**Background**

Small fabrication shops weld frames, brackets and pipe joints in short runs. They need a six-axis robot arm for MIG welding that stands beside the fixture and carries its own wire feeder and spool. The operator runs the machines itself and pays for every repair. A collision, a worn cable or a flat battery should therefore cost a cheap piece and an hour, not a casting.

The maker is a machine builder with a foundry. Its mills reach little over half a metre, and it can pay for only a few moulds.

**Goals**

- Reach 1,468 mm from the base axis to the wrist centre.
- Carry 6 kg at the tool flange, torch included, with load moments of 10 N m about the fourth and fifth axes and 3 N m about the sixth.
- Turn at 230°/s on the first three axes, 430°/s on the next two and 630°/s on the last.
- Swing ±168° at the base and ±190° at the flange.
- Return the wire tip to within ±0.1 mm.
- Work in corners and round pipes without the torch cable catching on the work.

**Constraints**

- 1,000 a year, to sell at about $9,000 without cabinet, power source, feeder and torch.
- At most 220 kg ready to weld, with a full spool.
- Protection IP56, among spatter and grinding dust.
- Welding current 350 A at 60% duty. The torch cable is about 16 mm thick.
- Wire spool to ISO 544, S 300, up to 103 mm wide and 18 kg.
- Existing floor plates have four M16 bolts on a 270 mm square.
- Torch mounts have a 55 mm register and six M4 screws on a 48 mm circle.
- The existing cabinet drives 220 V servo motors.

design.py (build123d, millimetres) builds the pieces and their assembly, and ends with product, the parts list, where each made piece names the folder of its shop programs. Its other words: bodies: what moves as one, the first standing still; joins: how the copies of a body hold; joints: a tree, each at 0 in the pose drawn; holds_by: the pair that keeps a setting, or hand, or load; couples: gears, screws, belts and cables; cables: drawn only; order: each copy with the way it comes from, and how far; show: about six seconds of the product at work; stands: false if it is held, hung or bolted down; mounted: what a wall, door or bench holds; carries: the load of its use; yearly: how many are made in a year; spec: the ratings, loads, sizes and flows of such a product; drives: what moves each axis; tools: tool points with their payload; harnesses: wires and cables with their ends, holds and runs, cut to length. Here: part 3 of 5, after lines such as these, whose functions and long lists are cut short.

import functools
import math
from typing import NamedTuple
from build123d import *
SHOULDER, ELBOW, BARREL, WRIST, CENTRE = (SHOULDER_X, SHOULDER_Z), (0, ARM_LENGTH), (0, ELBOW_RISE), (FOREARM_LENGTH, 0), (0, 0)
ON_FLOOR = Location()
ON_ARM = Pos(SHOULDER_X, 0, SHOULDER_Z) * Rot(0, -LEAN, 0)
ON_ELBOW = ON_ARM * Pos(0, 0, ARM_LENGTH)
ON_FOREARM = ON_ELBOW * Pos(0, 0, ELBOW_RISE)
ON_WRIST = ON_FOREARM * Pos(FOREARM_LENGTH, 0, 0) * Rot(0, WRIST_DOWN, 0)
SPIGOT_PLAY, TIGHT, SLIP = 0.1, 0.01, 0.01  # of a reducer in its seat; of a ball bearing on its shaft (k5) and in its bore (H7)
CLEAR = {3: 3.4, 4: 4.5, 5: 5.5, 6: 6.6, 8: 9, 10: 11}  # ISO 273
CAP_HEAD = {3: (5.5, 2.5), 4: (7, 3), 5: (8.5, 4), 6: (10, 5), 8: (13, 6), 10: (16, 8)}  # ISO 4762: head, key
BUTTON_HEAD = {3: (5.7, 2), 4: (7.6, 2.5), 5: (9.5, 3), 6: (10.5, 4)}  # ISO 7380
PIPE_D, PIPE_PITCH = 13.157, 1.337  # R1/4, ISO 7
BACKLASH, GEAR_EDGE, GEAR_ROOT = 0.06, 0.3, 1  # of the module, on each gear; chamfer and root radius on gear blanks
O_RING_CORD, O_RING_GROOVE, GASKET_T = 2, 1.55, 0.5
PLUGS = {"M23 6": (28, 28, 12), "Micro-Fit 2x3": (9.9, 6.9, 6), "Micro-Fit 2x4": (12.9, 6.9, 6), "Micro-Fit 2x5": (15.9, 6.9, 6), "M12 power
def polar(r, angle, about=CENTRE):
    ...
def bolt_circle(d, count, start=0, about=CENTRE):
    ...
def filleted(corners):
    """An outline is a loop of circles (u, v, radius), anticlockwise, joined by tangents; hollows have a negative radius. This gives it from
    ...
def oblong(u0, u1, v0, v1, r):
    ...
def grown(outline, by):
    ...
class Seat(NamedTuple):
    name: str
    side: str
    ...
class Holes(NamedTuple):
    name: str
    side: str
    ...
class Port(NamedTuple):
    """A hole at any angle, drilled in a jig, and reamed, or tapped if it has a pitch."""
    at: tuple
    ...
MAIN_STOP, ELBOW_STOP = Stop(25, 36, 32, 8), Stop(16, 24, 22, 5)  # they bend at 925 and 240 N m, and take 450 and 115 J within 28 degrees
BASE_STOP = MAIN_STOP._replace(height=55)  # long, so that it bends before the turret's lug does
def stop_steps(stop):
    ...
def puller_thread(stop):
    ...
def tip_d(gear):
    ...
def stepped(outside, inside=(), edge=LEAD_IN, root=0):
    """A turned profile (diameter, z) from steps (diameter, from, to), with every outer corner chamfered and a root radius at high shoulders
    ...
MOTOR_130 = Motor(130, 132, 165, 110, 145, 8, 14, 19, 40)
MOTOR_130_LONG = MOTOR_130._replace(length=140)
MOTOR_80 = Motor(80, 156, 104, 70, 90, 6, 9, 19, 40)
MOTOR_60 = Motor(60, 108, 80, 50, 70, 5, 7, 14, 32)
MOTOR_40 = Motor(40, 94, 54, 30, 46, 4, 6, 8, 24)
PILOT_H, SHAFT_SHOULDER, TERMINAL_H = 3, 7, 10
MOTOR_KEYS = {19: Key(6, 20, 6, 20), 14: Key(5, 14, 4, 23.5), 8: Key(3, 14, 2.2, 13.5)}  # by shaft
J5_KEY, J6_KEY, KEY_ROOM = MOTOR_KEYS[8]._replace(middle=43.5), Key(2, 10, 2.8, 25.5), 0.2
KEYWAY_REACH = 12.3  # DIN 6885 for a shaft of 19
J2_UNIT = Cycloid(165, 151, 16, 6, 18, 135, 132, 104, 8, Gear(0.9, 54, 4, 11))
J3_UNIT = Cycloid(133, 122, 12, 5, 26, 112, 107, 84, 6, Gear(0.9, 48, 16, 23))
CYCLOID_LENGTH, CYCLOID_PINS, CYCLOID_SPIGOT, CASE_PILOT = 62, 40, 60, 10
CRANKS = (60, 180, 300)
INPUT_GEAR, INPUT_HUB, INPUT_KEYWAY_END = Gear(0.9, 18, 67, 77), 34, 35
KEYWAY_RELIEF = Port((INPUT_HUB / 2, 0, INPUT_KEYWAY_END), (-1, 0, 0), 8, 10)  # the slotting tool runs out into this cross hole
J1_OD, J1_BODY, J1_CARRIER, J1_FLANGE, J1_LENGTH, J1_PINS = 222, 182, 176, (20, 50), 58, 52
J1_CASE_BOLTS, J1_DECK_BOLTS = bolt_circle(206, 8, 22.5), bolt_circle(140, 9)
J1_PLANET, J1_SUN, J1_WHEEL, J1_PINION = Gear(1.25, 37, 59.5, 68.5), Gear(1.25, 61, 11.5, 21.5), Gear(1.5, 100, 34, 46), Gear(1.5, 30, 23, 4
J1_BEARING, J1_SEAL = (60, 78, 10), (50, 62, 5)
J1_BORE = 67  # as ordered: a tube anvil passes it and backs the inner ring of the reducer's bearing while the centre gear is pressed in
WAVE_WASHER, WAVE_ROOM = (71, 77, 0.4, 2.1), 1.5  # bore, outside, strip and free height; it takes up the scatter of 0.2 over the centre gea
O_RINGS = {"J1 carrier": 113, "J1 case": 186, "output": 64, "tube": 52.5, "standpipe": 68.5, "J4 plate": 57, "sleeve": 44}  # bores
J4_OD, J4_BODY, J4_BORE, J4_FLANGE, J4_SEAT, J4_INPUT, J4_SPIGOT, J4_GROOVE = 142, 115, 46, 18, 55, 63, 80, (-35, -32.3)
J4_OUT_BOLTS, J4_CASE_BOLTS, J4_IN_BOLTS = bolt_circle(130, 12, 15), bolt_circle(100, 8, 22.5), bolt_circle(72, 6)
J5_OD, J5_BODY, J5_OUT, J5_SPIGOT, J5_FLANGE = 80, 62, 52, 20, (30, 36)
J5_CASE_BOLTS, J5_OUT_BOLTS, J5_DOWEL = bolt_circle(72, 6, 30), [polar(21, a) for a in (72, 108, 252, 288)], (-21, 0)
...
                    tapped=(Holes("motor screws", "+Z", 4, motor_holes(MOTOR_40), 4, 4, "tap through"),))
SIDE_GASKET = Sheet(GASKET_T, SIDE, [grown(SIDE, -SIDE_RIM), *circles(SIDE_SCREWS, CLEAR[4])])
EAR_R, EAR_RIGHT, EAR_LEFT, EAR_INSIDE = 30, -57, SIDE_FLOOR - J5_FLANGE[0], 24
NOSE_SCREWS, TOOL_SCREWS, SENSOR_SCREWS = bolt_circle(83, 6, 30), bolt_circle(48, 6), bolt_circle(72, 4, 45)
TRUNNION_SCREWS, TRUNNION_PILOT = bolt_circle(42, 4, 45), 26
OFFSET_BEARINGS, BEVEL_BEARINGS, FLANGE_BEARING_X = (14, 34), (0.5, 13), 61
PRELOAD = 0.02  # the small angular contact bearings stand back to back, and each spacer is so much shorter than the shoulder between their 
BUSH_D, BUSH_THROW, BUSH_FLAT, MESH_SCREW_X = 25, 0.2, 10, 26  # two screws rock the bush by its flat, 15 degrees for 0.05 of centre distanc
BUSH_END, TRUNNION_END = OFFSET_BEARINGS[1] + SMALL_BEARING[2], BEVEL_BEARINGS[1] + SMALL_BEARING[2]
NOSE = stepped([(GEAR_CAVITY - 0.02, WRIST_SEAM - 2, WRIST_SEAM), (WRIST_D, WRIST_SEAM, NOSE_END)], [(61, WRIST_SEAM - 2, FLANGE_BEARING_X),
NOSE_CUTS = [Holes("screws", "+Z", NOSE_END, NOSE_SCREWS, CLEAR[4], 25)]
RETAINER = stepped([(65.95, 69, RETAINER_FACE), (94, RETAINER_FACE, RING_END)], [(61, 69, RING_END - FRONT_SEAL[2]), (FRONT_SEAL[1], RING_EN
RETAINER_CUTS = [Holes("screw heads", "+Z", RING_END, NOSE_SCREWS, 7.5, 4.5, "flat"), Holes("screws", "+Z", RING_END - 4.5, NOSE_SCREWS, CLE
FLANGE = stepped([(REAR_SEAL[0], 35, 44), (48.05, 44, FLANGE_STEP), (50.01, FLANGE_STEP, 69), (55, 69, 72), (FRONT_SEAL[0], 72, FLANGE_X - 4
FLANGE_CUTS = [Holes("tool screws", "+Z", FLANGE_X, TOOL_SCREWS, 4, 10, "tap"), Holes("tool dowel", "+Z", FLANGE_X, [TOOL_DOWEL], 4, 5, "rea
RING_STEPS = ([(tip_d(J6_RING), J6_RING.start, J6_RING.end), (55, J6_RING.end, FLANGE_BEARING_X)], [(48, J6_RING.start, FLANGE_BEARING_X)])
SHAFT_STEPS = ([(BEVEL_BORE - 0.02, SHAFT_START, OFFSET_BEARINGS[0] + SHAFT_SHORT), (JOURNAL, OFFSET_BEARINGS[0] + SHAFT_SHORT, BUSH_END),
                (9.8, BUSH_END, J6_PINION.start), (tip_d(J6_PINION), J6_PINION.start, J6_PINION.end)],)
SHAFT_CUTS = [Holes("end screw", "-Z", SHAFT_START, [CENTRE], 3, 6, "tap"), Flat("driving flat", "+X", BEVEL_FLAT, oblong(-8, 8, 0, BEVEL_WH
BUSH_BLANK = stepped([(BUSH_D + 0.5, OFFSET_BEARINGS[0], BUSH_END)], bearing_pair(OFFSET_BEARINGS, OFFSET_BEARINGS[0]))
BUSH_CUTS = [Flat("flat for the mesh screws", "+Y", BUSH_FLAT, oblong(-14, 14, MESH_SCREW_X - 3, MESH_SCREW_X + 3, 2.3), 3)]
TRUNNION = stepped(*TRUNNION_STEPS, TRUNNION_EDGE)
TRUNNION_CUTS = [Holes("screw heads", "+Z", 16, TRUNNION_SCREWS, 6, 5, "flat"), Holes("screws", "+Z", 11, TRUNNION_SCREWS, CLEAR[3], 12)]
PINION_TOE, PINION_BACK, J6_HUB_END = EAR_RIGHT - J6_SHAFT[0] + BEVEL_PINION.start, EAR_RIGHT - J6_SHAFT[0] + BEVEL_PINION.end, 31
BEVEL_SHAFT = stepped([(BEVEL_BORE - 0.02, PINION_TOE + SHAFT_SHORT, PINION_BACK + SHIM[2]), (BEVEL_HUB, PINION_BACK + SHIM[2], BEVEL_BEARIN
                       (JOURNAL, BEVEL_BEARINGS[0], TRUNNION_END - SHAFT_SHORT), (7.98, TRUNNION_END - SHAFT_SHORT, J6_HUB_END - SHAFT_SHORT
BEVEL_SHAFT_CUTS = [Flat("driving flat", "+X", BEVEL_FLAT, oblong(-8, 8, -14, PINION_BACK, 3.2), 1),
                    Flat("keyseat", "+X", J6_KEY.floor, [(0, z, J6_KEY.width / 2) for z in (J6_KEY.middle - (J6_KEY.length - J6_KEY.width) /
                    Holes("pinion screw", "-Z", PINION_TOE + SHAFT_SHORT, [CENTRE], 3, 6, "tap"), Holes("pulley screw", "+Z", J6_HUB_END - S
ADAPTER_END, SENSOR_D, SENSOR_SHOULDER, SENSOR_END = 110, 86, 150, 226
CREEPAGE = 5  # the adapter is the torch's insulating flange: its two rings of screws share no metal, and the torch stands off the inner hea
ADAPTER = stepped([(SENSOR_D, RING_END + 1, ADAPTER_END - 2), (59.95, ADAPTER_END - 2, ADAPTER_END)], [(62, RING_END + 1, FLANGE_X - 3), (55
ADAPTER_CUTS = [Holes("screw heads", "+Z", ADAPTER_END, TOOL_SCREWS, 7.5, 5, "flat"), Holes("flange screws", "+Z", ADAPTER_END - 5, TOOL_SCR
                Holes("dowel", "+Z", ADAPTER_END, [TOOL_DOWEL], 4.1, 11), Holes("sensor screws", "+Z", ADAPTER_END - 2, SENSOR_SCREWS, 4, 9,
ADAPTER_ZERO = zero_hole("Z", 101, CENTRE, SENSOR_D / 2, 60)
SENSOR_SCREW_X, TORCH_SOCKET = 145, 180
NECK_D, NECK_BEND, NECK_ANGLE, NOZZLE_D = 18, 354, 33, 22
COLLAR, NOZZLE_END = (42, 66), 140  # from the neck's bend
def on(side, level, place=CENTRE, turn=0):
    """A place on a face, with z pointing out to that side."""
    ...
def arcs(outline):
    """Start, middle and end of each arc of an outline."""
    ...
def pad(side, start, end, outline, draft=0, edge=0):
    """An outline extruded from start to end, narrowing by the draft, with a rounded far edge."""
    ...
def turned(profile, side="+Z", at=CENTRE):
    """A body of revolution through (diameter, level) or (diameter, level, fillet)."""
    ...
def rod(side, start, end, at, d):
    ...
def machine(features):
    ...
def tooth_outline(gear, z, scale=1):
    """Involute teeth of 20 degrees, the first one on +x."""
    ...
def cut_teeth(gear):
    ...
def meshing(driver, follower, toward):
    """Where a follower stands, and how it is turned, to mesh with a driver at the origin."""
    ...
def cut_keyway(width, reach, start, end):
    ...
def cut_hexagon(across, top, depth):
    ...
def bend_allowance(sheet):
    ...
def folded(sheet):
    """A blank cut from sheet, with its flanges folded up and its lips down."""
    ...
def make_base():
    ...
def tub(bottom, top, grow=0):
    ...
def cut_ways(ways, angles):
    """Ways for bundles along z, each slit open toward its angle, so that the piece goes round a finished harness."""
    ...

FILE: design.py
def make_trunk_bung():
    tight = STANDPIPE_BORE + 1  # shuts the slits and grips the bundles
    with BuildPart() as bung:
        add(turned([(0, -BUNG_LENGTH), (tight - 3, -BUNG_LENGTH), (tight, 3 - BUNG_LENGTH), (tight, 0), (tight + 4, 0), (tight + 4, 3), (0, 3)]))
        cut_ways([TRUNK_WAY, WELD_WAY], (270, 90))
    return bung.part


def entry_block(ways, angles):
    with BuildPart() as block:
        add(pad("Y", BLOCK_TOP, DOME_SEAM + BLOCK_SQUEEZE, grown(oblong(-BLOCK_WIDTH / 2, BLOCK_WIDTH / 2, -BLOCK_LENGTH / 2, BLOCK_LENGTH / 2, 4.2), BLOCK_SQUEEZE)))
        cut_ways(ways, angles)
    return block.part


def make_snout_block():
    return entry_block(SNOUT_WAYS, (90,))


def make_outlet_block():
    return entry_block([WRIST_WAY, FEEDER_WAY], (270, 90))


def boot_body(inset=0):
    """The boot flares from the turret's window over the glands' nuts."""
    flare, neck, shoulder = 7, grown(CONDUIT_WINDOW, BOOT_GRIP - inset), LEDGE_Y + 9
    with BuildPart() as boot:
        add(pad("Y", LEDGE_Y, shoulder, grown(neck, flare)))
        add(pad("Y", shoulder, WINDOW_OUT, grown(neck, flare), 30))
        add(pad("Y", shoulder, WINDOW_IN, neck))
    return boot.part


def boot_trim():
    """The boot's narrow end follows the inside of the tub."""
    return tub(TUB_FLOOR, TUB_TOP, -TUB_WALL - 1)


def make_conduit_boot():
    with BuildPart() as boot:
        add(boot_body())
        add([boot_body(BOOT_WALL), boot_trim()], mode=Mode.SUBTRACT)
    return boot.part


def can_body(inset=0):
    """The J2 motor's cover, with a flute down its side to each screw."""
    drum = pad("Z", 0, CAN_LENGTH - inset, [(0, 0, CAN_D / 2 - inset)], 1, 10 - inset)
    flutes = [pad("Z", CAN_LENGTH + 1, -1, [(u, v, 7.5 + inset), (1.3 * u, 1.3 * v, 7.5 + inset)], 1) for u, v in CAN_SCREWS]
    with BuildPart() as can:
        add(drum)
        add(flutes, mode=Mode.SUBTRACT)
        fillet(new_edges(drum, *flutes, combined=can.part).filter_by_position(Axis.Z, 1, CAN_LENGTH + 1), CAN_CORNER + CAN_WALL - inset)
    return can.part


def can_slot():
    return pad("Y", -CAN_D / 2 - 12, -CAN_D / 2 + 12, CAN_SLOT)


def make_motor_can():
    with BuildPart() as can:
        add([can_body(), pad("Z", 0, CAN_WALL, [(0, 0, CAN_D / 2 - 0.3)], 1)])  # with a lug at the foot of each flute
        add([can_body(CAN_WALL), can_slot()], mode=Mode.SUBTRACT)
        with Locations(*CAN_SCREWS):
            Cylinder(CLEAR[5] / 2, 4 * CAN_WALL, mode=Mode.SUBTRACT)
    return can.part


def spool_cover_body(inset=0, rim=SPOOL_COVER_RIM):
    flare = (SPOOL_COVER_RIM - rim) * math.tan(math.radians(3))
    return pad("Z", rim, SPOOL_COVER_TOP - inset, [(0, 0, SPOOL_COVER_D / 2 - inset + flare)], 3, 14 - inset)


SPOOL_COVER_HOLE = Port((0, 0, SPOOL_COVER_TOP), (0, 0, -1), 8.5, SPOOL_COVER_WALL + 1)


def make_spool_cover():
    with BuildPart() as cover:
        add(spool_cover_body())
        add(spool_cover_body(SPOOL_COVER_WALL), mode=Mode.SUBTRACT)
        machine([WIRE_OUTLET, SPOOL_COVER_HOLE])
    return cover.part


# ================================================================ gears, shafts and other turned pieces
def lathe_piece(profile, cuts=()):
    with BuildPart() as piece:
        add(turned(profile))
        machine(cuts)
    return piece.part


def make_centre_gear():
    with BuildPart() as gear:
        add(turned(stepped(*CENTRE_GEAR, GEAR_EDGE, GEAR_ROOT)))
        cut_teeth(J1_SUN)
    return gear.part


def make_centre_wheel():
    with BuildPart() as wheel:
        add(turned(stepped(*CENTRE_WHEEL, GEAR_EDGE, GEAR_ROOT)))
        cut_teeth(J1_WHEEL)
    return wheel.part


def make_j1_pinion():
    with BuildPart() as pinion:
        add(turned(stepped(*PINION_STEPS, GEAR_EDGE, GEAR_ROOT)))
        cut_teeth(J1_PINION)
        cut_keyway(MOTOR_KEYS[19].width, KEYWAY_REACH, SHAFT_SHOULDER, J1_PINION.end)
    return pinion.part


def make_input_gear():
    with BuildPart() as gear:
        add(turned(stepped(*INPUT_STEPS, GEAR_EDGE, GEAR_ROOT)))
        Hole(CLEAR[6] / 2)
        cut_teeth(INPUT_GEAR)
        cut_keyway(MOTOR_KEYS[19].width, KEYWAY_REACH, SHAFT_SHOULDER, INPUT_KEYWAY_END)
        machine([KEYWAY_RELIEF])
    return gear.part


def make_ring_gear():
    with BuildPart() as gear:
        add(turned(stepped(*RING_STEPS, GEAR_EDGE, GEAR_ROOT)))
        cut_teeth(J6_RING)
    return gear.part


def make_offset_shaft():
    with BuildPart() as shaft:
        add(turned(stepped(*SHAFT_STEPS, edge=GEAR_EDGE)))
        cut_teeth(J6_PINION)
        machine(SHAFT_CUTS)
    return shaft.part


def belt_groove(belt, teeth):
    _, depth, width, _ = HTD[belt.pitch]
    rim = pulley_d(belt, teeth) / 2
    return [(rim - depth + width / 2, 0, width / 2), (rim + width, 0, width / 2)]


def cut_belt_grooves(belt, teeth, start, end):
    groove = pad("Z", start, end, belt_groove(belt, teeth))
    add([groove.rotate(Axis.Z, 360 * k / teeth) for k in range(teeth)], mode=Mode.SUBTRACT)


def make_j4_pulley():
    with BuildPart() as pulley:
        add(turned(J4_PULLEY))
        cut_belt_grooves(J4_BELT, J4_BELT.follower, J4_PULLEY_END - 12, J4_PULLEY_END)
        machine(J4_PULLEY_CUTS)
    return pulley.part


def make_cable_tube():
    return lathe_piece(CABLE_TUBE, CABLE_TUBE_CUTS)


def make_tube_liner():
    return lathe_piece(TUBE_LINER)


def make_standpipe():
    return lathe_piece(STANDPIPE, STANDPIPE_CUTS)


def make_shoulder_cap():
    return lathe_piece(SHOULDER_CAP, SHOULDER_CAP_CUTS)


def make_elbow_cap():
    return lathe_piece(ELBOW_CAP, ELBOW_CAP_CUTS)


def make_guard_sleeve():
    return lathe_piece(GUARD_SLEEVE, GUARD_SLEEVE_CUTS)


def make_steady_ring():
    return lathe_piece(STEADY_RING)


def make_guide_tube():
    with BuildPart() as tube:
        Cylinder(GUIDE_TUBE[1] / 2, GUIDE_LENGTH, align=(Align.CENTER, Align.CENTER, Align.MIN))
        Hole(GUIDE_TUBE[0] / 2)
    return tube.part


def make_trunnion():
    return lathe_piece(TRUNNION, TRUNNION_CUTS)


def make_bevel_shaft():
    return lathe_piece(BEVEL_SHAFT, BEVEL_SHAFT_CUTS)


def make_eccentric_bush():
    with BuildPart() as bush:
        add(turned(BUSH_BLANK))
        add(rod("Z", 0, BUSH_END + 1, (0, BUSH_THROW), BUSH_D - SLIP), mode=Mode.INTERSECT)
        machine(BUSH_CUTS)
    return bush.part


def stop_pin(stop):
    return lathe_piece(stepped(stop_steps(stop), edge=1), [puller_thread(stop)])


def make_stop_pin():
    return stop_pin(MAIN_STOP)


def make_base_stop_pin():
    return stop_pin(BASE_STOP)


def make_elbow_stop_pin():
    return stop_pin(ELBOW_STOP)


def make_wrist_nose():
    return lathe_piece(NOSE, NOSE_CUTS)


def make_bearing_retainer():
    return lathe_piece(RETAINER, RETAINER_CUTS)


def make_tool_flange():
    return lathe_piece(FLANGE, FLANGE_CUTS)


def make_torch_adapter():
    return lathe_piece(ADAPTER, [*ADAPTER_CUTS, ADAPTER_ZERO])


def make_spool_spindle():
    return lathe_piece(SPINDLE, SPINDLE_CUTS)


def make_spool_hub():
    return lathe_piece(SPOOL_HUB)


def make_brake_collar():
    return lathe_piece(BRAKE_COLLAR, [COLLAR_THREAD])


def make_spool_spring():
    wire, outside, fitted, _ = SPOOL_SPRING
    return ring(outside - 2 * wire, outside, fitted)


# ================================================================ sheet pieces and the board
def make_floor_pan():
    return folded(FLOOR_PAN)


def make_pan_gasket():
    return folded(PAN_GASKET)


def make_connector_panel():
    return folded(PANEL)


def make_panel_gasket():
    return folded(PANEL_GASKET)


def make_side_gasket():
    return folded(SIDE_GASKET)


def make_dome_gasket():
    return folded(DOME_GASKET)


def make_rear_gasket():
    return folded(REAR_GASKET)


def make_cable_bridge():
    return folded(CABLE_BRIDGE)


def make_conduit_bracket():
    return folded(CONDUIT_BRACKET)


def make_spool_bracket():
    return folded(SPOOL_BRACKET)


def make_clip_plate():
    return folded(CLIP_PLATE)


def make_belt_cover():
    return folded(BELT_COVER)


def make_guide_plate():
    return folded(GUIDE_PLATE)


def make_j4_motor_plate():
    return folded(J4_PLATE)


def make_wrist_motor_plate():
    return folded(WRIST_PLATE)


def make_feeder_bracket():
    return folded(FEEDER_BRACKET)


def make_feeder_insulator():
    with BuildPart() as plate:
        with Locations(INSULATOR_AT):
            Box(*INSULATOR_SIZE, INSULATOR_T, align=(Align.CENTER, Align.CENTER, Align.MIN))
        machine([INSULATOR_THREADS])
    return plate.part


def make_encoder_board():
    with BuildPart() as board:
        with BuildSketch():
            Rectangle(*BOARD_SIZE)
            with Locations(*BOARD_HOLES):
                Circle(1.6, mode=Mode.SUBTRACT)
        extrude(amount=BOARD_T)
    return board.part


# ================================================================ bought: standard parts
def ring(bore, outside, width, start=0):
    return turned([(bore, start), (outside, start), (outside, start + width), (bore, start + width)])


def shank(m, length):
    return [(0, -length), (0.76 * m, -length), (m, 0.12 * m - length), (m, 0)]


@functools.cache
def cap_screw(m, length):
    head, key = CAP_HEAD[m]
    with BuildPart() as screw:
        add(turned([*shank(m, length), (head, 0), (head, 0.9 * m), (head - 0.17 * m, m), (0, m)]))
        cut_hexagon(key, m, 0.55 * m)
    return screw.part


@functools.cache
def button_screw(m, length):
    head, key = BUTTON_HEAD[m]
    with BuildPart() as screw:
        add(turned([*shank(m, length), (head, 0), (head, 0.08 * m), (0.9 * head, 0.22 * m), (0.4 * head, 0.55 * m), (0, 0.55 * m)]))
        cut_hexagon(key - 0.1, 0.55 * m, 0.33 * m)
    return screw.part


@functools.cache
def set_screw(m, length, key):
    with BuildPart() as screw:
        add(turned([*shank(m, length), (0, 0)]))
        cut_hexagon(key, 0, 0.4 * length)
    return screw.part


def dowel(d, length):
    return turned(stepped([(d, 0, length)], edge=0.4))


def raceway(d, width):
    return [(d, 0.7 * width), (d - 1, 0.7 * width), (d - 1, 0.3 * width), (d, 0.3 * width)]


def inner_ring(bore, outside, width):
    land = bore + 0.325 * (outside - bore)
    return turned([(land, 0), (bore, 0), (bore, width), (land, width), *raceway(land, width)])


def outer_ring(bore, outside, width):
    """With the rolling elements and shields, which stand back from its faces."""
    inside, land = bore + 0.325 * (outside - bore) + 0.1, outside - 0.325 * (outside - bore)
    return turned([(inside, 0.3), (land, 0.3), (land, 0), (outside, 0), (outside, width), (land, width), (land, width - 0.3), (inside, width - 0.3), *raceway(inside, width)])


def lip_seal(shaft, outside, width):
    return turned([(outside - 2.4, 0), (outside, 0), (outside, width), (shaft + 2, width), (shaft, 1.5), (shaft + 1.2, 0.5), (shaft + 3, 0.5), (shaft + 4, width - 1.2), (outside - 2.4, width - 1.2)])


def o_ring(bore):
    with BuildPart() as seal:
        Torus((bore + O_RING_CORD) / 2, O_RING_CORD / 2)
    return seal.part


def cut_o_ring_groove(bore, face, into):
    add(ring(bore - 0.7, bore + 2 * O_RING_CORD + 0.7, O_RING_GROOVE, min(face, face + into * O_RING_GROOVE)), mode=Mode.SUBTRACT)


def hexagon(across, start, end):
    with BuildPart() as bar:
        with BuildSketch(Plane.XY.offset(start)):
            RegularPolygon(across / 2, 6, major_radius=False)
        extrude(amount=end - start)
    return bar.part


def tie_post(length):
    with BuildPart() as post:
        add([hexagon(10, 0, length), rod("Z", -10, 0, CENTRE, 6)])
        add(rod("Z", length - 12, length, CENTRE, 6), mode=Mode.SUBTRACT)
    return post.part


def make_board_spacer():
    return hexagon(5.5, 0, BOARD_LIFT) - rod("Z", 0, BOARD_LIFT, CENTRE, 3)


def buffer_sleeve(stop):
    return turned([(stop.d - 0.4, 0), (stop.buffer, 0), (stop.buffer, stop.height, 2), (stop.d - 0.4, stop.height)])


def make_wave_washer():
    bore, outside, strip, free = WAVE_WASHER
    wave = [(u, (free - strip) / 2 * math.cos(math.pi * u / 14)) for u in range(-42, 43, 2)]
    with BuildPart() as washer:
        with BuildSketch(Plane.XZ):
            with BuildLine():
                under, over = Spline(*[(u, v - strip / 2) for u, v in wave]), Spline(*[(u, v + strip / 2) for u, v in wave])
                Line(under @ 0, over @ 0)
                Line(under @ 1, over @ 1)
            make_face()
        extrude(amount=outside, both=True)
        add(ring(bore, outside, 2 * free, -free), mode=Mode.INTERSECT)
    return washer.part


def make_hood_bush():
    bore, outside, collar, t = HOOD_BUSH
    length = HOOD_GAP + HOOD_WALL + HOOD_FLOAT
    return turned([(bore, -length), (outside, -length), (outside, 0), (collar, 0), (collar, t), (bore, t)])


def make_earth_bar():
    length, width, height = EARTH_BAR_SIZE
    with BuildPart() as bar:
        Box(length, width, height, align=(Align.CENTER, Align.CENTER, Align.MIN))
        with Locations(*[(y - EARTH_BAR[0], 0) for y, _ in EARTH_BAR_SCREWS]):
            Hole(CLEAR[5] / 2)
        with Locations(on("+Y", width / 2, (0, height / 2))), GridLocations(EARTH_PITCH, 0, EARTH_WAYS, 1):  # heads of the terminals
            Cylinder(2.5, 4)
    return bar.part


def make_cell_holder():
    floor, thread = CELL_TOP - CELL_LENGTH, ROUND_SOCKETS["cell"][1]
    return turned([(0, floor - 3), (19, floor - 3), (19, -10), (thread, -10), (thread, 0), (thread + 5, 0), (thread + 5, 3), (CELL_CAP_THREAD, 3), (CELL_CAP_THREAD, CELL_TOP - 0.5),
                   (CELL_D + 0.4, CELL_TOP - 0.5), (CELL_D + 0.4, floor), (0, floor)])


def make_cell_cap():
    with BuildPart() as cap:
        add(turned([(0, CELL_TOP), (CELL_CAP_THREAD, CELL_TOP), (CELL_CAP_THREAD, 3), (28, 3), (28, CELL_TOP + 6, 2), (0, CELL_TOP + 6)]))
        with PolarLocations(15, 12):
            Cylinder(2, 40, mode=Mode.SUBTRACT)
    return cap.part


def gland(thread, bore, height):
    """A gland or conduit fitting: its hexagon bears on z = 0, and its thread points down."""
    with BuildPart() as fitting:
        add(turned([(0, -10), (thread, -10), (thread, 0), (thread + 6, 0), (thread + 6, height, 3), (0, height)]))
        add(hexagon(thread + 8, 0, 6))
        Hole(bore / 2)
    return fitting.part

def lead_bush(bore, outside, length):
    return turned([(bore, -2), (outside + 4, -2), (outside + 4, 0), (outside + 0.6, 0), (outside + 0.6, length - 2), (outside - 1, length), (bore, length)])


def make_edge_bush():
    (inside, outside), (bore, spigot, lip) = GUIDE_TUBE, EDGE_BUSH
    return turned([(bore, -spigot), (inside - 0.6, -spigot), (inside + 0.1, 1 - spigot), (inside + 0.1, 0), (outside, 0), (outside, lip, 0.6), (bore, lip, 1.2)])


def lock_nut(thread):
    return hexagon(thread + 7, -5, 0) - rod("Z", -5, 0, CENTRE, thread)


def round_socket(thread):
    """A panel socket: its collar bears on z = 0, and its contacts are wired from below."""
    return turned([(0, -14), (thread - 4, -14), (thread - 4, -10), (thread, -10), (thread, 0), (thread + 7, 0), (thread + 7, 3), (thread, 3), (thread, 18), (thread - 5, 18), (thread - 5, 5), (0, 5)])


def make_power_socket():
    with BuildPart() as socket:
        add(pad("Z", 0, 4, oblong(-57, 57, -21.5, 21.5, 4)))
        add(pad("Z", 4, 28, oblong(-46, 46, -21, 21, 4)))
        add(pad("Z", -8, 0, oblong(-42, 42, -17, 17, 3)))
        add(pad("Z", 12, 28, oblong(-42, 42, -17, 17, 3)), mode=Mode.SUBTRACT)
        with Locations(*[(y, z - POWER_SOCKET[1]) for y, z in POWER_SOCKET_SCREWS]):
            Hole(CLEAR[4] / 2)
    return socket.part


def clip_height(d):
    return d / 2 + CLIP_T


def conduit_clip(d, bore=0):
    """A P-clip with its cushion: the conduit runs along y, and the screw stands on +x."""
    with BuildPart() as clip:
        add(rod("Y", -7.5, 7.5, (0, clip_height(d)), d + 2 * CLIP_T - 0.2))
        add(pad("Z", 0, 2 * CLIP_T, filleted([(-3, -7.3, 0.5), (CLIP_SCREW[d] + 7.5, -7.3, 6), (CLIP_SCREW[d] + 7.5, 7.3, 6), (-3, 7.3, 0.5)])))
        add(rod("Y", -8, 8, (0, clip_height(d)), bore or GRIP[d]), mode=Mode.SUBTRACT)
        with Locations((CLIP_SCREW[d], 0)):
            Hole(3.2)
    return clip.part


def make_star_knob():
    with BuildPart() as knob:
        add(turned([(0, -20), (8, -20), (8, 0), (22, 0), (22, 6), (44, 9), (44, 18, 3), (0, 18)]))
        with PolarLocations(25, 6):
            Cylinder(7, 40, mode=Mode.SUBTRACT)
    return knob.part


# ================================================================ bought: motors, reducers, belts
def motor_sockets(motor):
    """Mouth of the power socket and of the encoder socket, with z the way that the plug comes out."""
    if motor is MOTOR_80:
        return [on("+Y", -8, (motor.square / 2 + TERMINAL_H, -motor.length * part), 90) for part in (0.3, 0.72)]
    power, encoder = (on("+X", motor.square / 2 + TERMINAL_H, (0, -motor.length * part), 90) for part in (0.34, 0.58))
    return [on("-Y", -8, (motor.square / 2 + 15, power.position.Z), 90) if motor is MOTOR_130 else power, encoder]  # an angled socket, for the room in the tub


def cut_socket(mouth, plug):
    wide, thick, deep = PLUGS[plug]
    add(Solid.make_box(wide + 0.4, thick + 0.4, deep, Plane((-wide / 2 - 0.2, -thick / 2 - 0.2, -deep))).moved(mouth), mode=Mode.SUBTRACT)


def rotor_steps(motor, gap=0):
    """Encoder disc, brake disc and magnet drum on their shaft."""
    length, wide = motor.length, motor.square
    stops = [(motor.shaft, -0.96), (0.45 * wide, -0.92), (motor.shaft, -0.9), (0.62 * wide, -0.74), (motor.shaft, -0.7), (0.52 * wide, -0.56), (motor.shaft + 4, -0.16)]
    ends = [part * length + (gap if k % 2 == 0 < k else -gap) for k, (_, part) in enumerate(stops)] + [PILOT_H + 1]
    return [(d + 2 * gap, start, end) for (d, _), start, end in zip(stops, ends, ends[1:])]


@functools.cache
def motor_case(motor):
    """Stator, brake and encoder in one case. The flange bears on z = 0 and the shaft points up."""
    half, back = motor.square / 2, -0.82 * motor.length
    with BuildPart() as case:
        with BuildSketch():
            Rectangle(motor.square, motor.square)
            Circle(motor.corners / 2, mode=Mode.INTERSECT)
        extrude(amount=back)
        for u, v in motor_holes(motor):
            flute = CAP_HEAD[motor.screw][0] / 2 + 1
            add(pad("Z", back, -motor.flange, [(u, v, flute), (1.5 * u, 1.5 * v, 2.2 * flute)]), mode=Mode.SUBTRACT)
        with BuildSketch(Plane.XY.offset(-motor.flange - 3), Plane.XY.offset(-0.46 * motor.length)):  # seams of flange, stator and brake
            Rectangle(motor.square + 2, motor.square + 2)
            Rectangle(motor.square - 1.2, motor.square - 1.2, mode=Mode.SUBTRACT)
        extrude(amount=-1, mode=Mode.SUBTRACT)
        add(pad("Z", back, -motor.length, [(0, 0, min(half - 2, 42))], 2, 3))
        add(turned(stepped([(motor.pilot - (SPIGOT_PLAY if motor.pilot > 100 else 0.03), -1, PILOT_H)])))
        for socket, plug in zip(motor_sockets(motor), motor_plugs(motor)):
            wide, thick, deep = PLUGS[plug]
            with Locations(socket):
                Box(wide + 5, 2 * TERMINAL_H + 2 if motor is MOTOR_80 else thick + 3, max(TERMINAL_H, 2 * deep - 8), align=(Align.CENTER, Align.CENTER, Align.MAX))
            cut_socket(socket, plug)
            if plug[1].isdigit():  # the thread of a round socket
                add(rod("Z", -deep - 1, 0, CENTRE, int(plug[1:3])).moved(socket))
        with Locations(*motor_holes(motor)):
            Hole(CLEAR[motor.screw] / 2, motor.flange)
        add(turned(stepped(rotor_steps(motor, 0.3), edge=0.1)), mode=Mode.SUBTRACT)
        if motor is not MOTOR_40:
            cut_o_ring_groove(motor.pilot + 3, 0, -1)
    return case.part


def motor_plugs(motor):
    """Crimp housings inside the forearm, sealed plugs everywhere else."""
    return {130: ("M23 6", "M12 8"), 40: ("Micro-Fit 2x3", "Micro-Fit 2x4")}.get(motor.square, ("M12 power 6", "M12 8"))


@functools.cache
def shaft_key(key):
    return pad("X", key.floor, key.floor + key.width, [(0, key.middle + end * (key.length - key.width) / 2, key.width / 2) for end in (-1, 1)])


SHAFT_THREAD = Holes("end screw", "+Z", MOTOR_130.reach, [CENTRE], 6, 16, "tap")


@functools.cache
def motor_rotor(motor):
    inside = rotor_steps(motor)
    shoulder = SHAFT_SHOULDER if motor.shaft == 19 else PILOT_H + 1
    with BuildPart() as rotor:
        add(turned(stepped([*inside[:-1], (*inside[-1][:2], shoulder), (motor.shaft - 0.02, shoulder, motor.reach)], edge=0.3)))
        add(shaft_key(MOTOR_KEYS[motor.shaft]), mode=Mode.SUBTRACT)
        if motor.shaft == 19:
            machine([SHAFT_THREAD])
    return rotor.part


def crankshaft(planet, stem):
    with BuildPart() as crank:
        extrude(Face(tooth_outline(planet, planet.start)), amount=planet.end - planet.start, dir=(0, 0, 1))
        add(crank_stem(*stem))
    return crank.part


def crank_stem(start, end, gap=0):
    middle = (start + end) / 2
    return turned(stepped([(14 + 2 * gap, start - gap, middle - 6 - gap), (22 + 2 * gap, middle - 6 - gap, middle + 6 + gap), (14 + 2 * gap, middle + 6 + gap, end + gap)], edge=0.1))


J1_STEM = (22, J1_PLANET.start + 1)
J1_THREADS = Holes("deck bolts", "-Z", 0, J1_DECK_BOLTS, 10, 18, "tap through")


def make_j1_carrier():
    with BuildPart() as carrier:
        add(turned(stepped([(J1_CARRIER - SPIGOT_PLAY, 0, 5), (160, 5, 24), (170, 24, 40), (160, 40, J1_LENGTH)],
                           [(J1_BORE, 0, 46), (72, 46, J1_LENGTH - J1_BEARING[2]), (J1_BEARING[1], J1_LENGTH - J1_BEARING[2], J1_LENGTH)])))
        add([crank_stem(*J1_STEM, 0.05).moved(meshing(J1_SUN, J1_PLANET, a)) for a in CRANKS], mode=Mode.SUBTRACT)
        room = rod("X", 0, J1_CARRIER / 2, (0, 32), 12) + rod("Z", 32, J1_LENGTH, (62, 0), 11)  # for the grease, round the discs and through them
        add([room.rotate(Axis.Z, a + 60) for a in CRANKS], mode=Mode.SUBTRACT)
        machine([J1_THREADS])
        cut_o_ring_groove(O_RINGS["J1 carrier"], 0, 1)
    return carrier.part


def make_j1_case():
    with BuildPart() as case:
        add(turned(stepped([(J1_BODY, 5.5, J1_FLANGE[0]), (J1_OD, *J1_FLANGE), (J1_BODY - SPIGOT_PLAY, J1_FLANGE[1], J1_LENGTH)], [(160.1, 5.5, 23.95), (170.1, 23.95, 40.05), (160.1, 40.05, J1_LENGTH)])))
        with Locations(*J1_CASE_BOLTS):
            Hole(CLEAR[10] / 2)
        cut_o_ring_groove(O_RINGS["J1 case"], J1_FLANGE[1], -1)
    return case.part


def cycloid_stem(unit):
    return unit.planet.end - 1, CYCLOID_LENGTH - 4


def cycloid_threads(unit):
    return Holes("arm bolts", "-Z", 0, output_holes(unit), unit.out_bolt, 2 * unit.out_bolt + 1, "tap through")


def carrier_steps(unit, gap=0):
    waist, step = unit.body - 18, unit.planet.end + 2 + gap
    return [(unit.carrier + 2 * gap, 0, step), (waist + 2 * gap, step, 44 - gap), (waist + 8 + 2 * gap, 44 - gap, 56 + gap), (waist + 2 * gap, 56 + gap, CYCLOID_LENGTH)]


def cycloid_carrier(unit):
    with BuildPart() as carrier:
        add(turned(stepped([(CYCLOID_SPIGOT - 0.03, -4, 0), *carrier_steps(unit)], [(26, -4, 28), (36, 28, CYCLOID_LENGTH)])))
        for place in (meshing(INPUT_GEAR, unit.planet, a) for a in CRANKS):
            pocket = rod("Z", unit.planet.start - 0.5, unit.planet.end + 0.5, CENTRE, tip_d(unit.planet) + 1)
            add([crank_stem(*cycloid_stem(unit), 0.05).moved(place), pocket.moved(place)], mode=Mode.SUBTRACT)
        add([rod("Z", unit.planet.start + 2, CYCLOID_LENGTH, polar(36, a + side), 9) for a in CRANKS for side in (-36, 36)], mode=Mode.SUBTRACT)  # the grease's way through the discs
        machine([cycloid_threads(unit)])
        cut_o_ring_groove(O_RINGS["output"], 0, 1)
    return carrier.part


def case_bolt_seat(unit):
    return 2 + unit.bolt + 0.5


def cycloid_case(unit):
    first, *rest = carrier_steps(unit, 0.05)
    places, pilot = bolt_circle(unit.pcd, unit.bolts), unit.seat + CASE_PILOT
    with BuildPart() as case:
        add(turned(stepped([(unit.od, 2, unit.seat), (unit.body - SPIGOT_PLAY, unit.seat, pilot), (unit.body - 2.5, pilot, CYCLOID_LENGTH)], [(first[0], 2, first[2]), *rest])))
        machine([Holes("bolt heads", "-Z", 2, places, CAP_HEAD[unit.bolt][0] + 0.6, case_bolt_seat(unit) - 2, "flat"), Holes("bolts", "-Z", 2, places, CLEAR[unit.bolt], unit.seat - 2, "flat")])
        add(ring(unit.body - 2 * O_RING_GROOVE, unit.body + 1, 2.7, unit.seat + 4), mode=Mode.SUBTRACT)
    return case.part


J4_CASE_THREADS = Holes("housing bolts", "-Z", -J4_SEAT, J4_CASE_BOLTS, 5, 10, "tap through")
J4_IN_THREADS = Holes("pulley screws", "-Z", -J4_INPUT, J4_IN_BOLTS, 3, 6, "tap through")


def make_j4_housing():
    outside = [(J4_BODY - SPIGOT_PLAY, -J4_SEAT, J4_GROOVE[0]), (J4_BODY - 2 * O_RING_GROOVE, *J4_GROOVE), (J4_BODY - SPIGOT_PLAY, J4_GROOVE[1], -J4_FLANGE - 0.5)]
    return lathe_piece(stepped(outside, [(53.1, -J4_SEAT, -40.05), (98.1, -40.05, -27.95), (90.1, -27.95, -J4_FLANGE - 0.5)]), [J4_CASE_THREADS])


def make_j4_output():
    profile = stepped([(98, -40, -28), (90, -28, -J4_FLANGE), (J4_OD, -J4_FLANGE, 0), (J4_SPIGOT - 0.04, 0, 3)], [(81, -40, -29), (54, -29, 3)])
    return lathe_piece(profile, [Holes("forearm bolts", "+Z", 0, J4_OUT_BOLTS, CLEAR[5], J4_FLANGE, "flat")])


def make_j4_wave_generator():
    return lathe_piece(stepped([(80, -J4_INPUT, -J4_SEAT - 0.3), (53, -J4_SEAT - 0.3, -39.7), (80, -39.7, -30), (53, -30, 0)], [(50, -J4_INPUT, 2.5 - J4_INPUT), (J4_BORE, 2.5 - J4_INPUT, 0)]), [J4_IN_THREADS])


J5_THREADS = Holes("wrist screws", "-Z", 0, J5_OUT_BOLTS, 4, 9, "tap through")


def make_j5_housing():
    profile = stepped([(J5_BODY - 0.03, 3, J5_FLANGE[0]), (J5_OD, *J5_FLANGE)], [(J5_OUT + 0.1, 3, 5.95), (56.1, 5.95, 12.05), (46, 12.05, 28), (12.1, 28, J5_FLANGE[1])])
    return lathe_piece(profile, [Holes("fork screws", "+Z", J5_FLANGE[1], J5_CASE_BOLTS, CLEAR[3], 6, "flat")])


def make_j5_output():
    profile = stepped([(J5_SPIGOT - 0.03, -2, 0), (J5_OUT, 0, 6), (56, 6, 12), (44, 12, 27)], edge=0.3)
    return lathe_piece(profile, [Seat("flexspline cup", "+Z", 27, CENTRE, 42, 15), J5_THREADS, Holes("dowel", "-Z", 0, [J5_DOWEL], 4, 5, "flat")])


def make_j5_wave_generator():
    return lathe_piece(stepped([(41.4, 20, 27.8), (12, 27.8, J5_FLANGE[1]), (7.98, J5_FLANGE[1], 54)], edge=0.3)) - shaft_key(J5_KEY)


def bevel_gear(gear, mate, turn=0):
    """A straight bevel gear, with the apex of its pitch cone at the origin, and the flat in its bore turned by that angle."""
    r, height = gear.module * gear.teeth / 2, gear.module * mate.teeth / 2
    cone = math.hypot(r, height)
    virtual = gear.teeth * cone / height
    def point(rise, angle, scale):
        return Vector(*polar(r + rise * height / cone, angle), height - rise * r / cone) * scale
    def thickness(rise):
        at, base = virtual * gear.module / 2 + rise, virtual * gear.module / 2 * math.cos(math.radians(20))
        pressure = math.acos(min(base / at, 1))
        return math.degrees(((math.pi / 2 - gear.backlash) / virtual + 0.0149 - math.tan(pressure) + pressure) * virtual / gear.teeth)
    rises, small = [gear.module * h for h in (-1.25, -0.4, 0.3, 1)], 1 - BEVEL_FACE / cone
    flanks = [(h, -thickness(h)) for h in rises] + [(h, thickness(h)) for h in rises[::-1]]
    rims = [Wire.make_polygon([point(h, 360 * k / gear.teeth + a, scale) * (height / point(h, 0, 1).Z) for k in range(gear.teeth) for h, a in flanks]) for scale in (0.5, 1.4)]
    edge = lambda rise, scale: (2 * point(rise, 0, scale).X, point(rise, 0, scale).Z)
    face, heel = edge(1.4 * rises[0], small), edge(1.4 * rises[0], 1)
    with BuildPart() as bevel:
        add(turned([(BEVEL_BORE, face[1]), face, edge(1.1 * rises[-1], small), edge(1.1 * rises[-1], 1), heel, (BEVEL_BORE, heel[1])]))
        add(Solid.make_loft(rims, ruled=True), mode=Mode.INTERSECT)
        add([ring(BEVEL_BORE, BEVEL_HUB, gear.end - heel[1], heel[1]), ring(BEVEL_BORE, END_WASHER[1] + 0.4, 1, gear.start)])
        add(pad("Z", gear.start, gear.end - 0.3, oblong(BEVEL_FLAT + 0.01, 4, -2, 2, 0.1)).rotate(Axis.Z, turn))
    return bevel.part


def make_bevel_pinion():
    return bevel_gear(BEVEL_PINION, BEVEL_WHEEL, -BEVEL_TURN)


def make_bevel_wheel():
    return bevel_gear(BEVEL_WHEEL, BEVEL_PINION)


def pulley_hub(belt, teeth):
    return min(max(round(pulley_d(belt, teeth)), 20), 26)


def pulley_body(belt, teeth, bore, key, hub):
    """The belt's middle is at z = 0, the hub below. Only the motor's pulley has an outer flange, so that the belt slides onto the other."""
    d = pulley_d(belt, teeth)
    with BuildPart() as pulley:
        Cylinder(d / 2, BELT_WIDTH + 1)
        cut_belt_grooves(belt, teeth, -5, 5)
        add([rod("Z", -6, -5, CENTRE, d + 4), rod("Z", -hub, -6, CENTRE, pulley_hub(belt, teeth))])
        if teeth == belt.driver:
            add(rod("Z", 5, 6, CENTRE, d + 4))
        Hole(bore / 2)
        cut_keyway(key.width, key.floor + key.width + KEY_ROOM, -hub, 6)
    return pulley.part


def stock_pulley(belt, teeth, bore):
    """A keyed pulley with one set screw on the key and one square to it."""
    with BuildPart() as pulley:
        add(pulley_body(belt, teeth, bore, MOTOR_KEYS[bore], 11.5))
        add([rod(side, 0, 20, (0, SET_SCREW_Z), 3) for side in "XY"], mode=Mode.SUBTRACT)
    return pulley.part


def make_j6_pulley():
    """Keyed, and clamped by the shaft's end screw; a driver reaches the trunnion's screws through it."""
    middle = BELT_Y + EAR_RIGHT
    with BuildPart() as pulley:
        add(pulley_body(J6_BELT, J6_BELT.follower, 8, J6_KEY, middle - TRUNNION_END))
        add([ring(BEVEL_HUB, 40, 2, -8), rod("Z", J6_HUB_END - middle, 6, CENTRE, BEVEL_HUB), *[rod("Z", -6, 6, place, 9) for place in TRUNNION_SCREWS]], mode=Mode.SUBTRACT)
    return pulley.part


def toothed_belt(belt):
    """Round the follower at the origin and the driver on +x."""
    land, depth, width, back = HTD[belt.pitch]
    line = [(0, 0, pitch_r(belt, belt.follower)), (belt_span(belt), 0, pitch_r(belt, belt.driver))]
    bows = arcs(grown(line, -land))
    with BuildPart() as band:
        add(pad("Z", -BELT_WIDTH / 2, BELT_WIDTH / 2, grown(line, back)))
        add(pad("Z", -BELT_WIDTH / 2, BELT_WIDTH / 2, grown(line, -land)), mode=Mode.SUBTRACT)
        teeth = []
        for start, end in ((Vector(bows[0][2]), Vector(bows[1][0])), (Vector(bows[1][2]), Vector(bows[0][0]))):  # teeth on the free runs only
            along = (end - start).normalized()
            inward = Vector(-along.Y, along.X)
            for k in range(3, int((end - start).length / belt.pitch) - 2):
                corners = [start + along * (k * belt.pitch + u * width) + inward * v + (0, 0, -BELT_WIDTH / 2) for u, v in ((-0.5, -0.1), (0.5, -0.1), (0.25, depth - 0.1), (-0.25, depth - 0.1))]
                teeth.append(Solid.extrude(Face(Wire.make_polygon(corners)), (0, 0, BELT_WIDTH)))
        add(teeth)
    return band.part


# ================================================================ bought: welding equipment
def make_wire_spool():
    """A part-used spool."""
    a, b = SPOOL_Z, SPOOL_Z + SPOOL_WIDTH
    face = lambda z, s: [(SPOOL_BORE, z), (80, z), (84, z + 6 * s), (196, z + 6 * s), (200, z), (224, z), (226, z + 2 * s), (SPOOL_D - 12, z + 2 * s), (SPOOL_D - 10, z), (SPOOL_D, z), (SPOOL_D, z + 5 * s), (WINDING_D, z + 5 * s)]
    return turned(face(a, 1) + face(b, -1)[::-1])


FEEDER_PLUG = "Micro-Fit 2x5"
FEEDER_SOCKET, CURRENT_TERMINAL, LUG_T = on("+Z", 16, (-62, -8)), on("-Y", -34, (-82, -16)), 3
LUG_THREAD = Holes("lug bolt", "-Y", -34, [(-82, -16)], 10, 18, "tap through")
TORCH_THREAD, CLAMP_LENGTH = 16, 30
FEEDER_HOOD, FEEDER_HOOD_WALL = oblong(-240, -93, -48.5, 94, 10), 2  # gasketed, over the rolls and levers; it comes off for the front foot screws


def make_feeder():
    x, z = FEED_ROLL
    with BuildPart() as feeder:
        add(pad("Z", FEEDER_FOOT, FEEDER_FOOT + 5, oblong(-204, -116, -12, 54, 6)))
        add(pad("Y", 12, -21, FEEDER_HOOD, 0, 3) - pad("Y", 10, FEEDER_HOOD_WALL - 21, grown(FEEDER_HOOD, -FEEDER_HOOD_WALL)))  # hood and its back plate
        add(pad("Y", 10, 20, filleted([(-186, FEEDER_FOOT + 2, 2), (-134, FEEDER_FOOT + 2, 2), (-134, -44, 6), (-92, -30, 6), (-92, 30, 8), (-165, 54, 30), (-230, 26, 8), (-230, -48, 8), (-186, -48, 6)])))
        add(pad("Y", 20, 36, [(x, z, 36)]))  # gear case
        add(pad("Y", 36, 62, [(x + 5, -8, 26)]))
        add(pad("Y", 62, 100, [(x + 5, -8, 54)], 2, 8))  # disc motor
        add(pad("Y", 100, 116, [(x + 5, -8, 20)], 2, 3))  # encoder
        add(pad("Y", -8, 10, [(x, -z, FEED_ROLL_D / 2)]))  # pressure roll
        add(pad("Y", -13, -8, [(x, -z, 11), (-108, 34, 6)]))  # pressure arm
        for u, v in ((-200, 11), (-200, -11), (-214, -36), (-128, -12), (-128, 14)):  # straightening and guide rolls
            add([rod("Y", -6, 10, (u, v), 20), rod("Y", -10, -6, (u, v), 9)])
        for u in (-226, -106):  # tension levers
            add(pad("Y", -9, 10, oblong(u - 6, u + 6, -46 if u < x else -14, 40 if u > x else 16, 2)))
            add(turned([(0, 10), (7, 10), (7, 56), (15, 58), (17, 90, 2), (0, 90)], "+Z", (u, 0)))
        add(pad("X", -100, FEEDER_OUTLET, oblong(-18, 18, -30, 16, 5)))  # current block with the torch socket
        add(pad("Z", -58, -30, oblong(-92, -62, -14, 14, 4)))  # gas valve
        add(rod("Z", -20, 0, CENTRE, 24).moved(CURRENT_TERMINAL))
        cut_socket(FEEDER_SOCKET, FEEDER_PLUG)
        add(rod("X", FEEDER_INLET - 18, FEEDER_INLET, CENTRE, 22))
        add(make_feed_roll(0.1).moved(on("+Y", 0, FEED_ROLL)), mode=Mode.SUBTRACT)
        add([rod("X", FEEDER_INLET - 20, FEEDER_OUTLET, CENTRE, 2), rod("X", FEEDER_OUTLET - 12, FEEDER_OUTLET, CENTRE, TORCH_THREAD)], mode=Mode.SUBTRACT)
        machine([Holes("foot screws", "+Z", FEEDER_FOOT + 5, FEEDER_SCREWS, CLEAR[5], 5, "flat"), LUG_THREAD])
    return feeder.part


def make_feed_roll(gap=0):
    steps = [(16, -16, -8), (FEED_ROLL_D, -8, 8), (10, 8, 24), (44, 24, 32)]
    return turned(stepped([(d + 2 * gap, start + (gap if d == 10 else -gap), end + (gap if d > 20 else -gap)) for d, start, end in steps]))


def make_torch_clamp():
    """It takes the pin that is crimped on the torch cable's leads, and its collet grips the jacket, so that no twist reaches the pin."""
    with BuildPart() as plug:
        add(turned([(2, -10), (TORCH_THREAD, -10), (TORCH_THREAD, 0), (21, 0), (21, CLAMP_LENGTH, 1.5), (16, CLAMP_LENGTH), (16, CLAMP_LENGTH - 10), (17, CLAMP_LENGTH - 11), (17, 3), (2, 3)]))
        add(rod("Z", 0, 8, CENTRE, 24) - hexagon(19, 0, 8), mode=Mode.SUBTRACT)
    return plug.part


def make_shock_sensor():
    with BuildPart() as sensor:
        add(turned([(38, ADAPTER_END + CREEPAGE), (60, ADAPTER_END + CREEPAGE), (60, ADAPTER_END - 2), (SENSOR_D, ADAPTER_END - 2), (SENSOR_D, SENSOR_SHOULDER - 10), (SENSOR_D + 3, SENSOR_SHOULDER - 9),
                    (SENSOR_D + 3, SENSOR_SHOULDER, 2), (76, SENSOR_SHOULDER + 2), (46, 196), (46, 208), (50, 209), (50, SENSOR_END - 4, 2), (28, SENSOR_END - 3), (28, SENSOR_END + 4),
                    (NECK_D, SENSOR_END + 4), (NECK_D, 200), (5, 200), (5, TORCH_SOCKET), (38, TORCH_SOCKET)]))
        rib = pad("Y", -6, 6, filleted([(21, SENSOR_SHOULDER, 0.5), (41, SENSOR_SHOULDER, 0.5), (25, 208, 1), (21, 208, 0.5)]))
        rib += turned([(0, 40), (6, 40), (6, 45.5, 1), (0, 45.5)], "+X", (0, SENSOR_SHOULDER - 5))  # and the screw head above it
        add([rib.rotate(Axis.Z, angle) for angle in range(0, 360, 90)])
        machine([Holes("screw heads", "+Z", 175, SENSOR_SCREWS, 7.5, 175 - SENSOR_SCREW_X, "flat"), Holes("screws", "+Z", SENSOR_SCREW_X, SENSOR_SCREWS, CLEAR[4], 40, "flat")])
        with Locations((0, 0, 218)), PolarLocations(28, 6):  # grip of the neck's nut
            Cylinder(5, 18, mode=Mode.SUBTRACT)
    return sensor.part


ON_NOZZLE = Pos(NECK_BEND, 0, 0) * Rot(0, 90 + NECK_ANGLE, 0)


def make_torch_neck():
    with BuildPart() as neck:
        with BuildLine(Plane.XZ) as path:
            FilletPolyline((200, 0), (NECK_BEND, 0), polar(COLLAR[1] + 10, -NECK_ANGLE, (NECK_BEND, 0)), radius=60)
        with BuildSketch(Plane.YZ.offset(200)):
            Circle(NECK_D / 2)
            Circle(3, mode=Mode.SUBTRACT)
        sweep(path=path.line)
    return neck.part


def make_tip_holder():
    return turned(stepped([(NOZZLE_D - 1, *COLLAR)], [(NECK_D, *COLLAR)], 0.3))


def make_gas_nozzle():
    return turned([(NECK_D, COLLAR[1]), (NOZZLE_D, COLLAR[1]), (NOZZLE_D, NOZZLE_END - 8), (18, NOZZLE_END), (15, NOZZLE_END), (NECK_D, NOZZLE_END - 9)])


def make_contact_tip():
    seat = COLLAR[1] + 10
    with BuildPart() as tip:
        add(turned([(3, seat - 8), (6, seat - 8), (6, seat), (12, seat), (12, seat + 24), (8, seat + 26), (8, NOZZLE_END - 5), (4, NOZZLE_END + 1), (1.3, NOZZLE_END + 1), (1.3, seat + 20), (3, seat + 20)]))
        add(rod("X", -7, 7, (0, seat + 12), 2), mode=Mode.SUBTRACT)  # gas ports of the diffuser
    return tip.part


# ================================================================ places
PANEL_INSIDE = BOX_BACK - PANEL_GASKET.t
PANEL_OUTSIDE = PANEL_INSIDE - PANEL.t
BOARD_SCREWS = [(BOARD_AT[0] + x, y) for x, y in BOARD_HOLES]
GLAND_Y = LEDGE_Y - CONDUIT_BRACKET.t
COVER_BACK = BARREL_BACK - GASKET_T - BELT_COVER.t
AT_J1, AT_J2, AT_J3 = Pos(0, 0, DECK_TOP), ON_ARM * on("+Y", J2_FACE), ON_ELBOW * on("+Y", J3_FACE)
AT_J2_CASE = on("+Y", J2_FACE, SHOULDER)
AT_J4, AT_J5, AT_J6 = ON_FOREARM * on("+X", J4_FACE), ON_FOREARM * on("+Y", EAR_LEFT, WRIST), ON_WRIST * on("+X", 0)
AT_MOTOR = {1: on("-Z", TUB_FLOOR, J1_MOTOR, 180), 2: on("-Y", J2_MOTOR_Y, SHOULDER, -90), 3: ON_ELBOW * on("-Y", NECK_FAR),
            4: ON_ELBOW * on("-X", CASE_FRONT + J4_PLATE.t, J4_MOTOR, -90), 5: ON_FOREARM * on("+Y", SIDE_FLOOR, J5_MOTOR, 180), 6: ON_FOREARM * on("-Y", -SIDE_FLOOR, J6_MOTOR, 180)}
MOTORS = {1: MOTOR_130, 2: MOTOR_130_LONG, 3: MOTOR_80, 4: MOTOR_60, 5: MOTOR_40, 6: MOTOR_40}
KEYED_ROTORS = [AT_MOTOR[1], ON_ARM * on("-Y", J2_MOTOR_Y), AT_MOTOR[3]]
AT_TRUNNION, AT_OFFSET_SHAFT = ON_WRIST * on("-Y", EAR_RIGHT), AT_J6 * meshing(J6_RING, J6_PINION, 180)
AT_J4_PULLEY, AT_SLEEVE, AT_CAN = ON_FOREARM * on("-X", J4_FACE - J4_INPUT), ON_FOREARM * on("+X", COVER_BACK), on("+Y", CHEEK_FAR, SHOULDER, 180)
AT_PULLEY = [ON_ELBOW * on("-X", J4_BELT_X, J4_MOTOR), ON_FOREARM * on("+Y", BELT_Y, J5_MOTOR, 180), ON_FOREARM * on("+Y", BELT_Y, WRIST),
             ON_FOREARM * on("-Y", -BELT_Y, J6_MOTOR, 180), ON_WRIST * on("-Y", -BELT_Y)]
SET_SCREWS = [(place, side, tip) for place, bore in zip(AT_PULLEY, (MOTOR_60.shaft, 8, 8, 8))
              for side, tip in (("+X", MOTOR_KEYS[bore].floor + MOTOR_KEYS[bore].width), ("+Y", bore / 2 - 0.01))]
AT_J4_ROTOR = ON_ELBOW * on("-X", CASE_FRONT + J4_PLATE.t, J4_MOTOR)
AT_WRIST_PLATE = [ON_FOREARM * on("+Y", SIDE_FLOOR, J5_MOTOR), ON_FOREARM * on("-Y", -SIDE_FLOOR, J6_MOTOR)]
AT_SIDE, AT_DOME = [ON_FOREARM * Pos(0, hand * GASKET_T, 0) for hand in (1, -1)], ON_ELBOW * Pos(0, -GASKET_T, 0)
AT_EARTH, AT_EARTH_BAR = on("-Z", DECK_UNDER, BASE_EARTH), on("+X", PANEL_INSIDE, EARTH_BAR)
AT_J2_BUSH, AT_BUNG = on("+X", 75, J2_LEAD_HOLE), Pos(0, 0, STANDPIPE_TOP)

AT_SNOUT, AT_OUTLET = (AT_DOME * Pos(middle.X, 0, middle.Z) * Rot(0, 90 - angle, 0) for middle, angle in ENTRIES)
AT_BASE_STOP = on("+Z", J1_STOP_Z, J1_STOP)
AT_STOP = [ON_ARM * on("+Y", J2_BUFFER_Y, J2_BUFFER), on("-Y", CHEEK_NEAR, REAR_STOP)]
AT_ELBOW_STOP = ON_ARM * on("+Y", J3_BUFFER_Y, J3_BUFFER)
AT_GUIDE_PLATE, AT_TORCH_CLAMP = AT_SLEEVE * Pos(0, 0, -SLEEVE_FLANGE - POST_LENGTH - GUIDE_PLATE.t), ON_FOREARM * on("+X", FEEDER_OUTLET)
AT_GUIDE_TUBE, AT_LUG = AT_GUIDE_PLATE * Pos(0, 0, -2), ON_FOREARM * CURRENT_TERMINAL
AT_CAP = [ON_ARM * on("-Y", SHOULDER_HUB), ON_ARM * on("-Y", ELBOW_HUB, ELBOW)]
AT_THICK_CLIP = [ON_ARM * on("-Y", y - CLIP_PLATE.t, (0, z + step * along * CLIP_PITCH), 180) for step in (0, 1) for y, z, along in WINDOW_CLIPS]
AT_THIN_CLIP = [*[ON_ARM * on("-Y", y, (0, z)) for z, y in RIDGE_PADS], AT_GUIDE_PLATE * on("+Z", GUIDE_PLATE.t, LEAD_CLIP, LEAD_CLIP_ANGLE - 90)]
AT_BASE_CLIP = {d: on("-Z", DECK_UNDER - SHORT_POST, post, turn) * Pos(-CLIP_SCREW[d], 0) for d, post, turn in zip((THICK_CONDUIT, THIN_CONDUIT), BASE_POSTS, (70, -70))}
AT_SOCKET = {name: on("-X", PANEL_OUTSIDE, at) for name, (at, _) in ROUND_SOCKETS.items()}
AT_GLAND = {"thick": on("-Y", GLAND_Y, THICK_GLAND), "thin": on("-Y", GLAND_Y, THIN_GLAND), "neck": ON_ELBOW * on("+Y", NECK_FAR, NECK_GLAND)}
SOCKET_BACK = {name: on("+X", PANEL_OUTSIDE + 14, at) for name, (at, _) in ROUND_SOCKETS.items()}
GUIDE_TOP = SPOOL_BEND - bend_allowance(SPOOL_BRACKET) / 2 + SPOOL_BRACKET.radius + SPOOL_BRACKET.t
AT_GUIDE = ON_SPOOL * on("+Y", GUIDE_TOP, (GUIDE_U, GUIDE_V + GUIDE_TOP - 2 * SPOOL_BEND))


def fitted(frame, side, level, places, piece):
    return [frame * on(side, level, place) * piece for place in places]


def in_ports(frame, ports, piece, sunk=0):
    return [frame * Location(Plane(Vector(port.at) + Vector(port.along) * sunk, z_dir=-Vector(port.along))) * piece for port in ports]


if __name__ == "__main__":
    j1_crank, j2_crank, j3_crank = crankshaft(J1_PLANET, J1_STEM), *(crankshaft(unit.planet, cycloid_stem(unit)) for unit in (J2_UNIT, J3_UNIT))
    input_gear, motor_key, clip_plate, wrist_plate = make_input_gear(), shaft_key(MOTOR_KEYS[19]), make_clip_plate(), make_wrist_motor_plate()
    buffer, side_gasket, grease_plug = buffer_sleeve(MAIN_STOP), make_side_gasket(), set_screw(PIPE_D, 10, 7)
    gear_bearings = [Pos(0, 0, CENTRE_GEAR_Z + z) for z in (0, 48)]
    small_bearings = [frame * Pos(0, 0, z) for frame, places in ((AT_OFFSET_SHAFT, OFFSET_BEARINGS), (AT_TRUNNION, BEVEL_BEARINGS)) for z in places]
    shaft_ends = [AT_OFFSET_SHAFT * on("-Z", BEVEL_WHEEL.start), AT_TRUNNION * on("-Z", PINION_TOE), AT_TRUNNION * on("+Z", J6_HUB_END)]
    spacer = lambda places: ring(8.05, 11, places[1] - places[0] - SMALL_BEARING[2] - PRELOAD, places[0] + SMALL_BEARING[2] + PRELOAD / 2)
    main_pin = make_stop_pin()
    assembly = Compound(children=[
        ON_FLOOR * make_base(),  # Base-1
        *fitted(ON_FLOOR, "+Z", BASE_CLAMPS.level - 2, BASE_CLAMPS.places, set_screw(8, 10, 4)),  # Deck plug
        Pos(0, 0, PAN_TOP) * make_pan_gasket(),  # Pan gasket-1
        Pos(0, 0, PAN_TOP - FLOOR_PAN_T) * make_floor_pan(),  # Floor pan-1
        *fitted(ON_FLOOR, "-Z", PAN_TOP - FLOOR_PAN_T, PAN_SCREWS, button_screw(5, 10)),  # Floor pan screw
        *fitted(ON_FLOOR, "+Z", PAN_TOP, BOARD_SCREWS, make_board_spacer()),  # Board spacer
        Pos(*BOARD_AT, PAN_TOP + BOARD_LIFT) * make_encoder_board(),  # Encoder board-1
        *fitted(ON_FLOOR, "-Z", PAN_TOP - FLOOR_PAN_T, BOARD_SCREWS, button_screw(3, 6)),  # Board screw
        *fitted(ON_FLOOR, "+Z", PAN_TOP + BOARD_LIFT + BOARD_T, BOARD_SCREWS, button_screw(3, 6)),  # Board screw
        on("+X", PANEL_INSIDE) * make_panel_gasket(),  # Panel gasket-1
        on("+X", PANEL_OUTSIDE) * make_connector_panel(),  # Connector panel-1
        *fitted(ON_FLOOR, "-X", PANEL_OUTSIDE, PANEL_SCREWS, button_screw(5, 12)),  # Panel screw
        on("-X", PANEL_OUTSIDE, POWER_SOCKET) * make_power_socket(),  # Power socket-1
        *fitted(ON_FLOOR, "-X", PANEL_OUTSIDE - 4, POWER_SOCKET_SCREWS, cap_screw(4, 8)),  # Socket screw
        AT_EARTH * ring(5.3, 10, EARTH_WASHER),  # Earth lock washer-1
        AT_EARTH * Pos(0, 0, EARTH_WASHER + EARTH_LUG) * ring(5.3, 10, 1),  # Earth washer-1
        AT_EARTH * Pos(0, 0, EARTH_WASHER + EARTH_LUG + 1) * cap_screw(5, 10),  # Earth screw-1
        AT_EARTH_BAR * make_earth_bar(),  # Earth bar-1
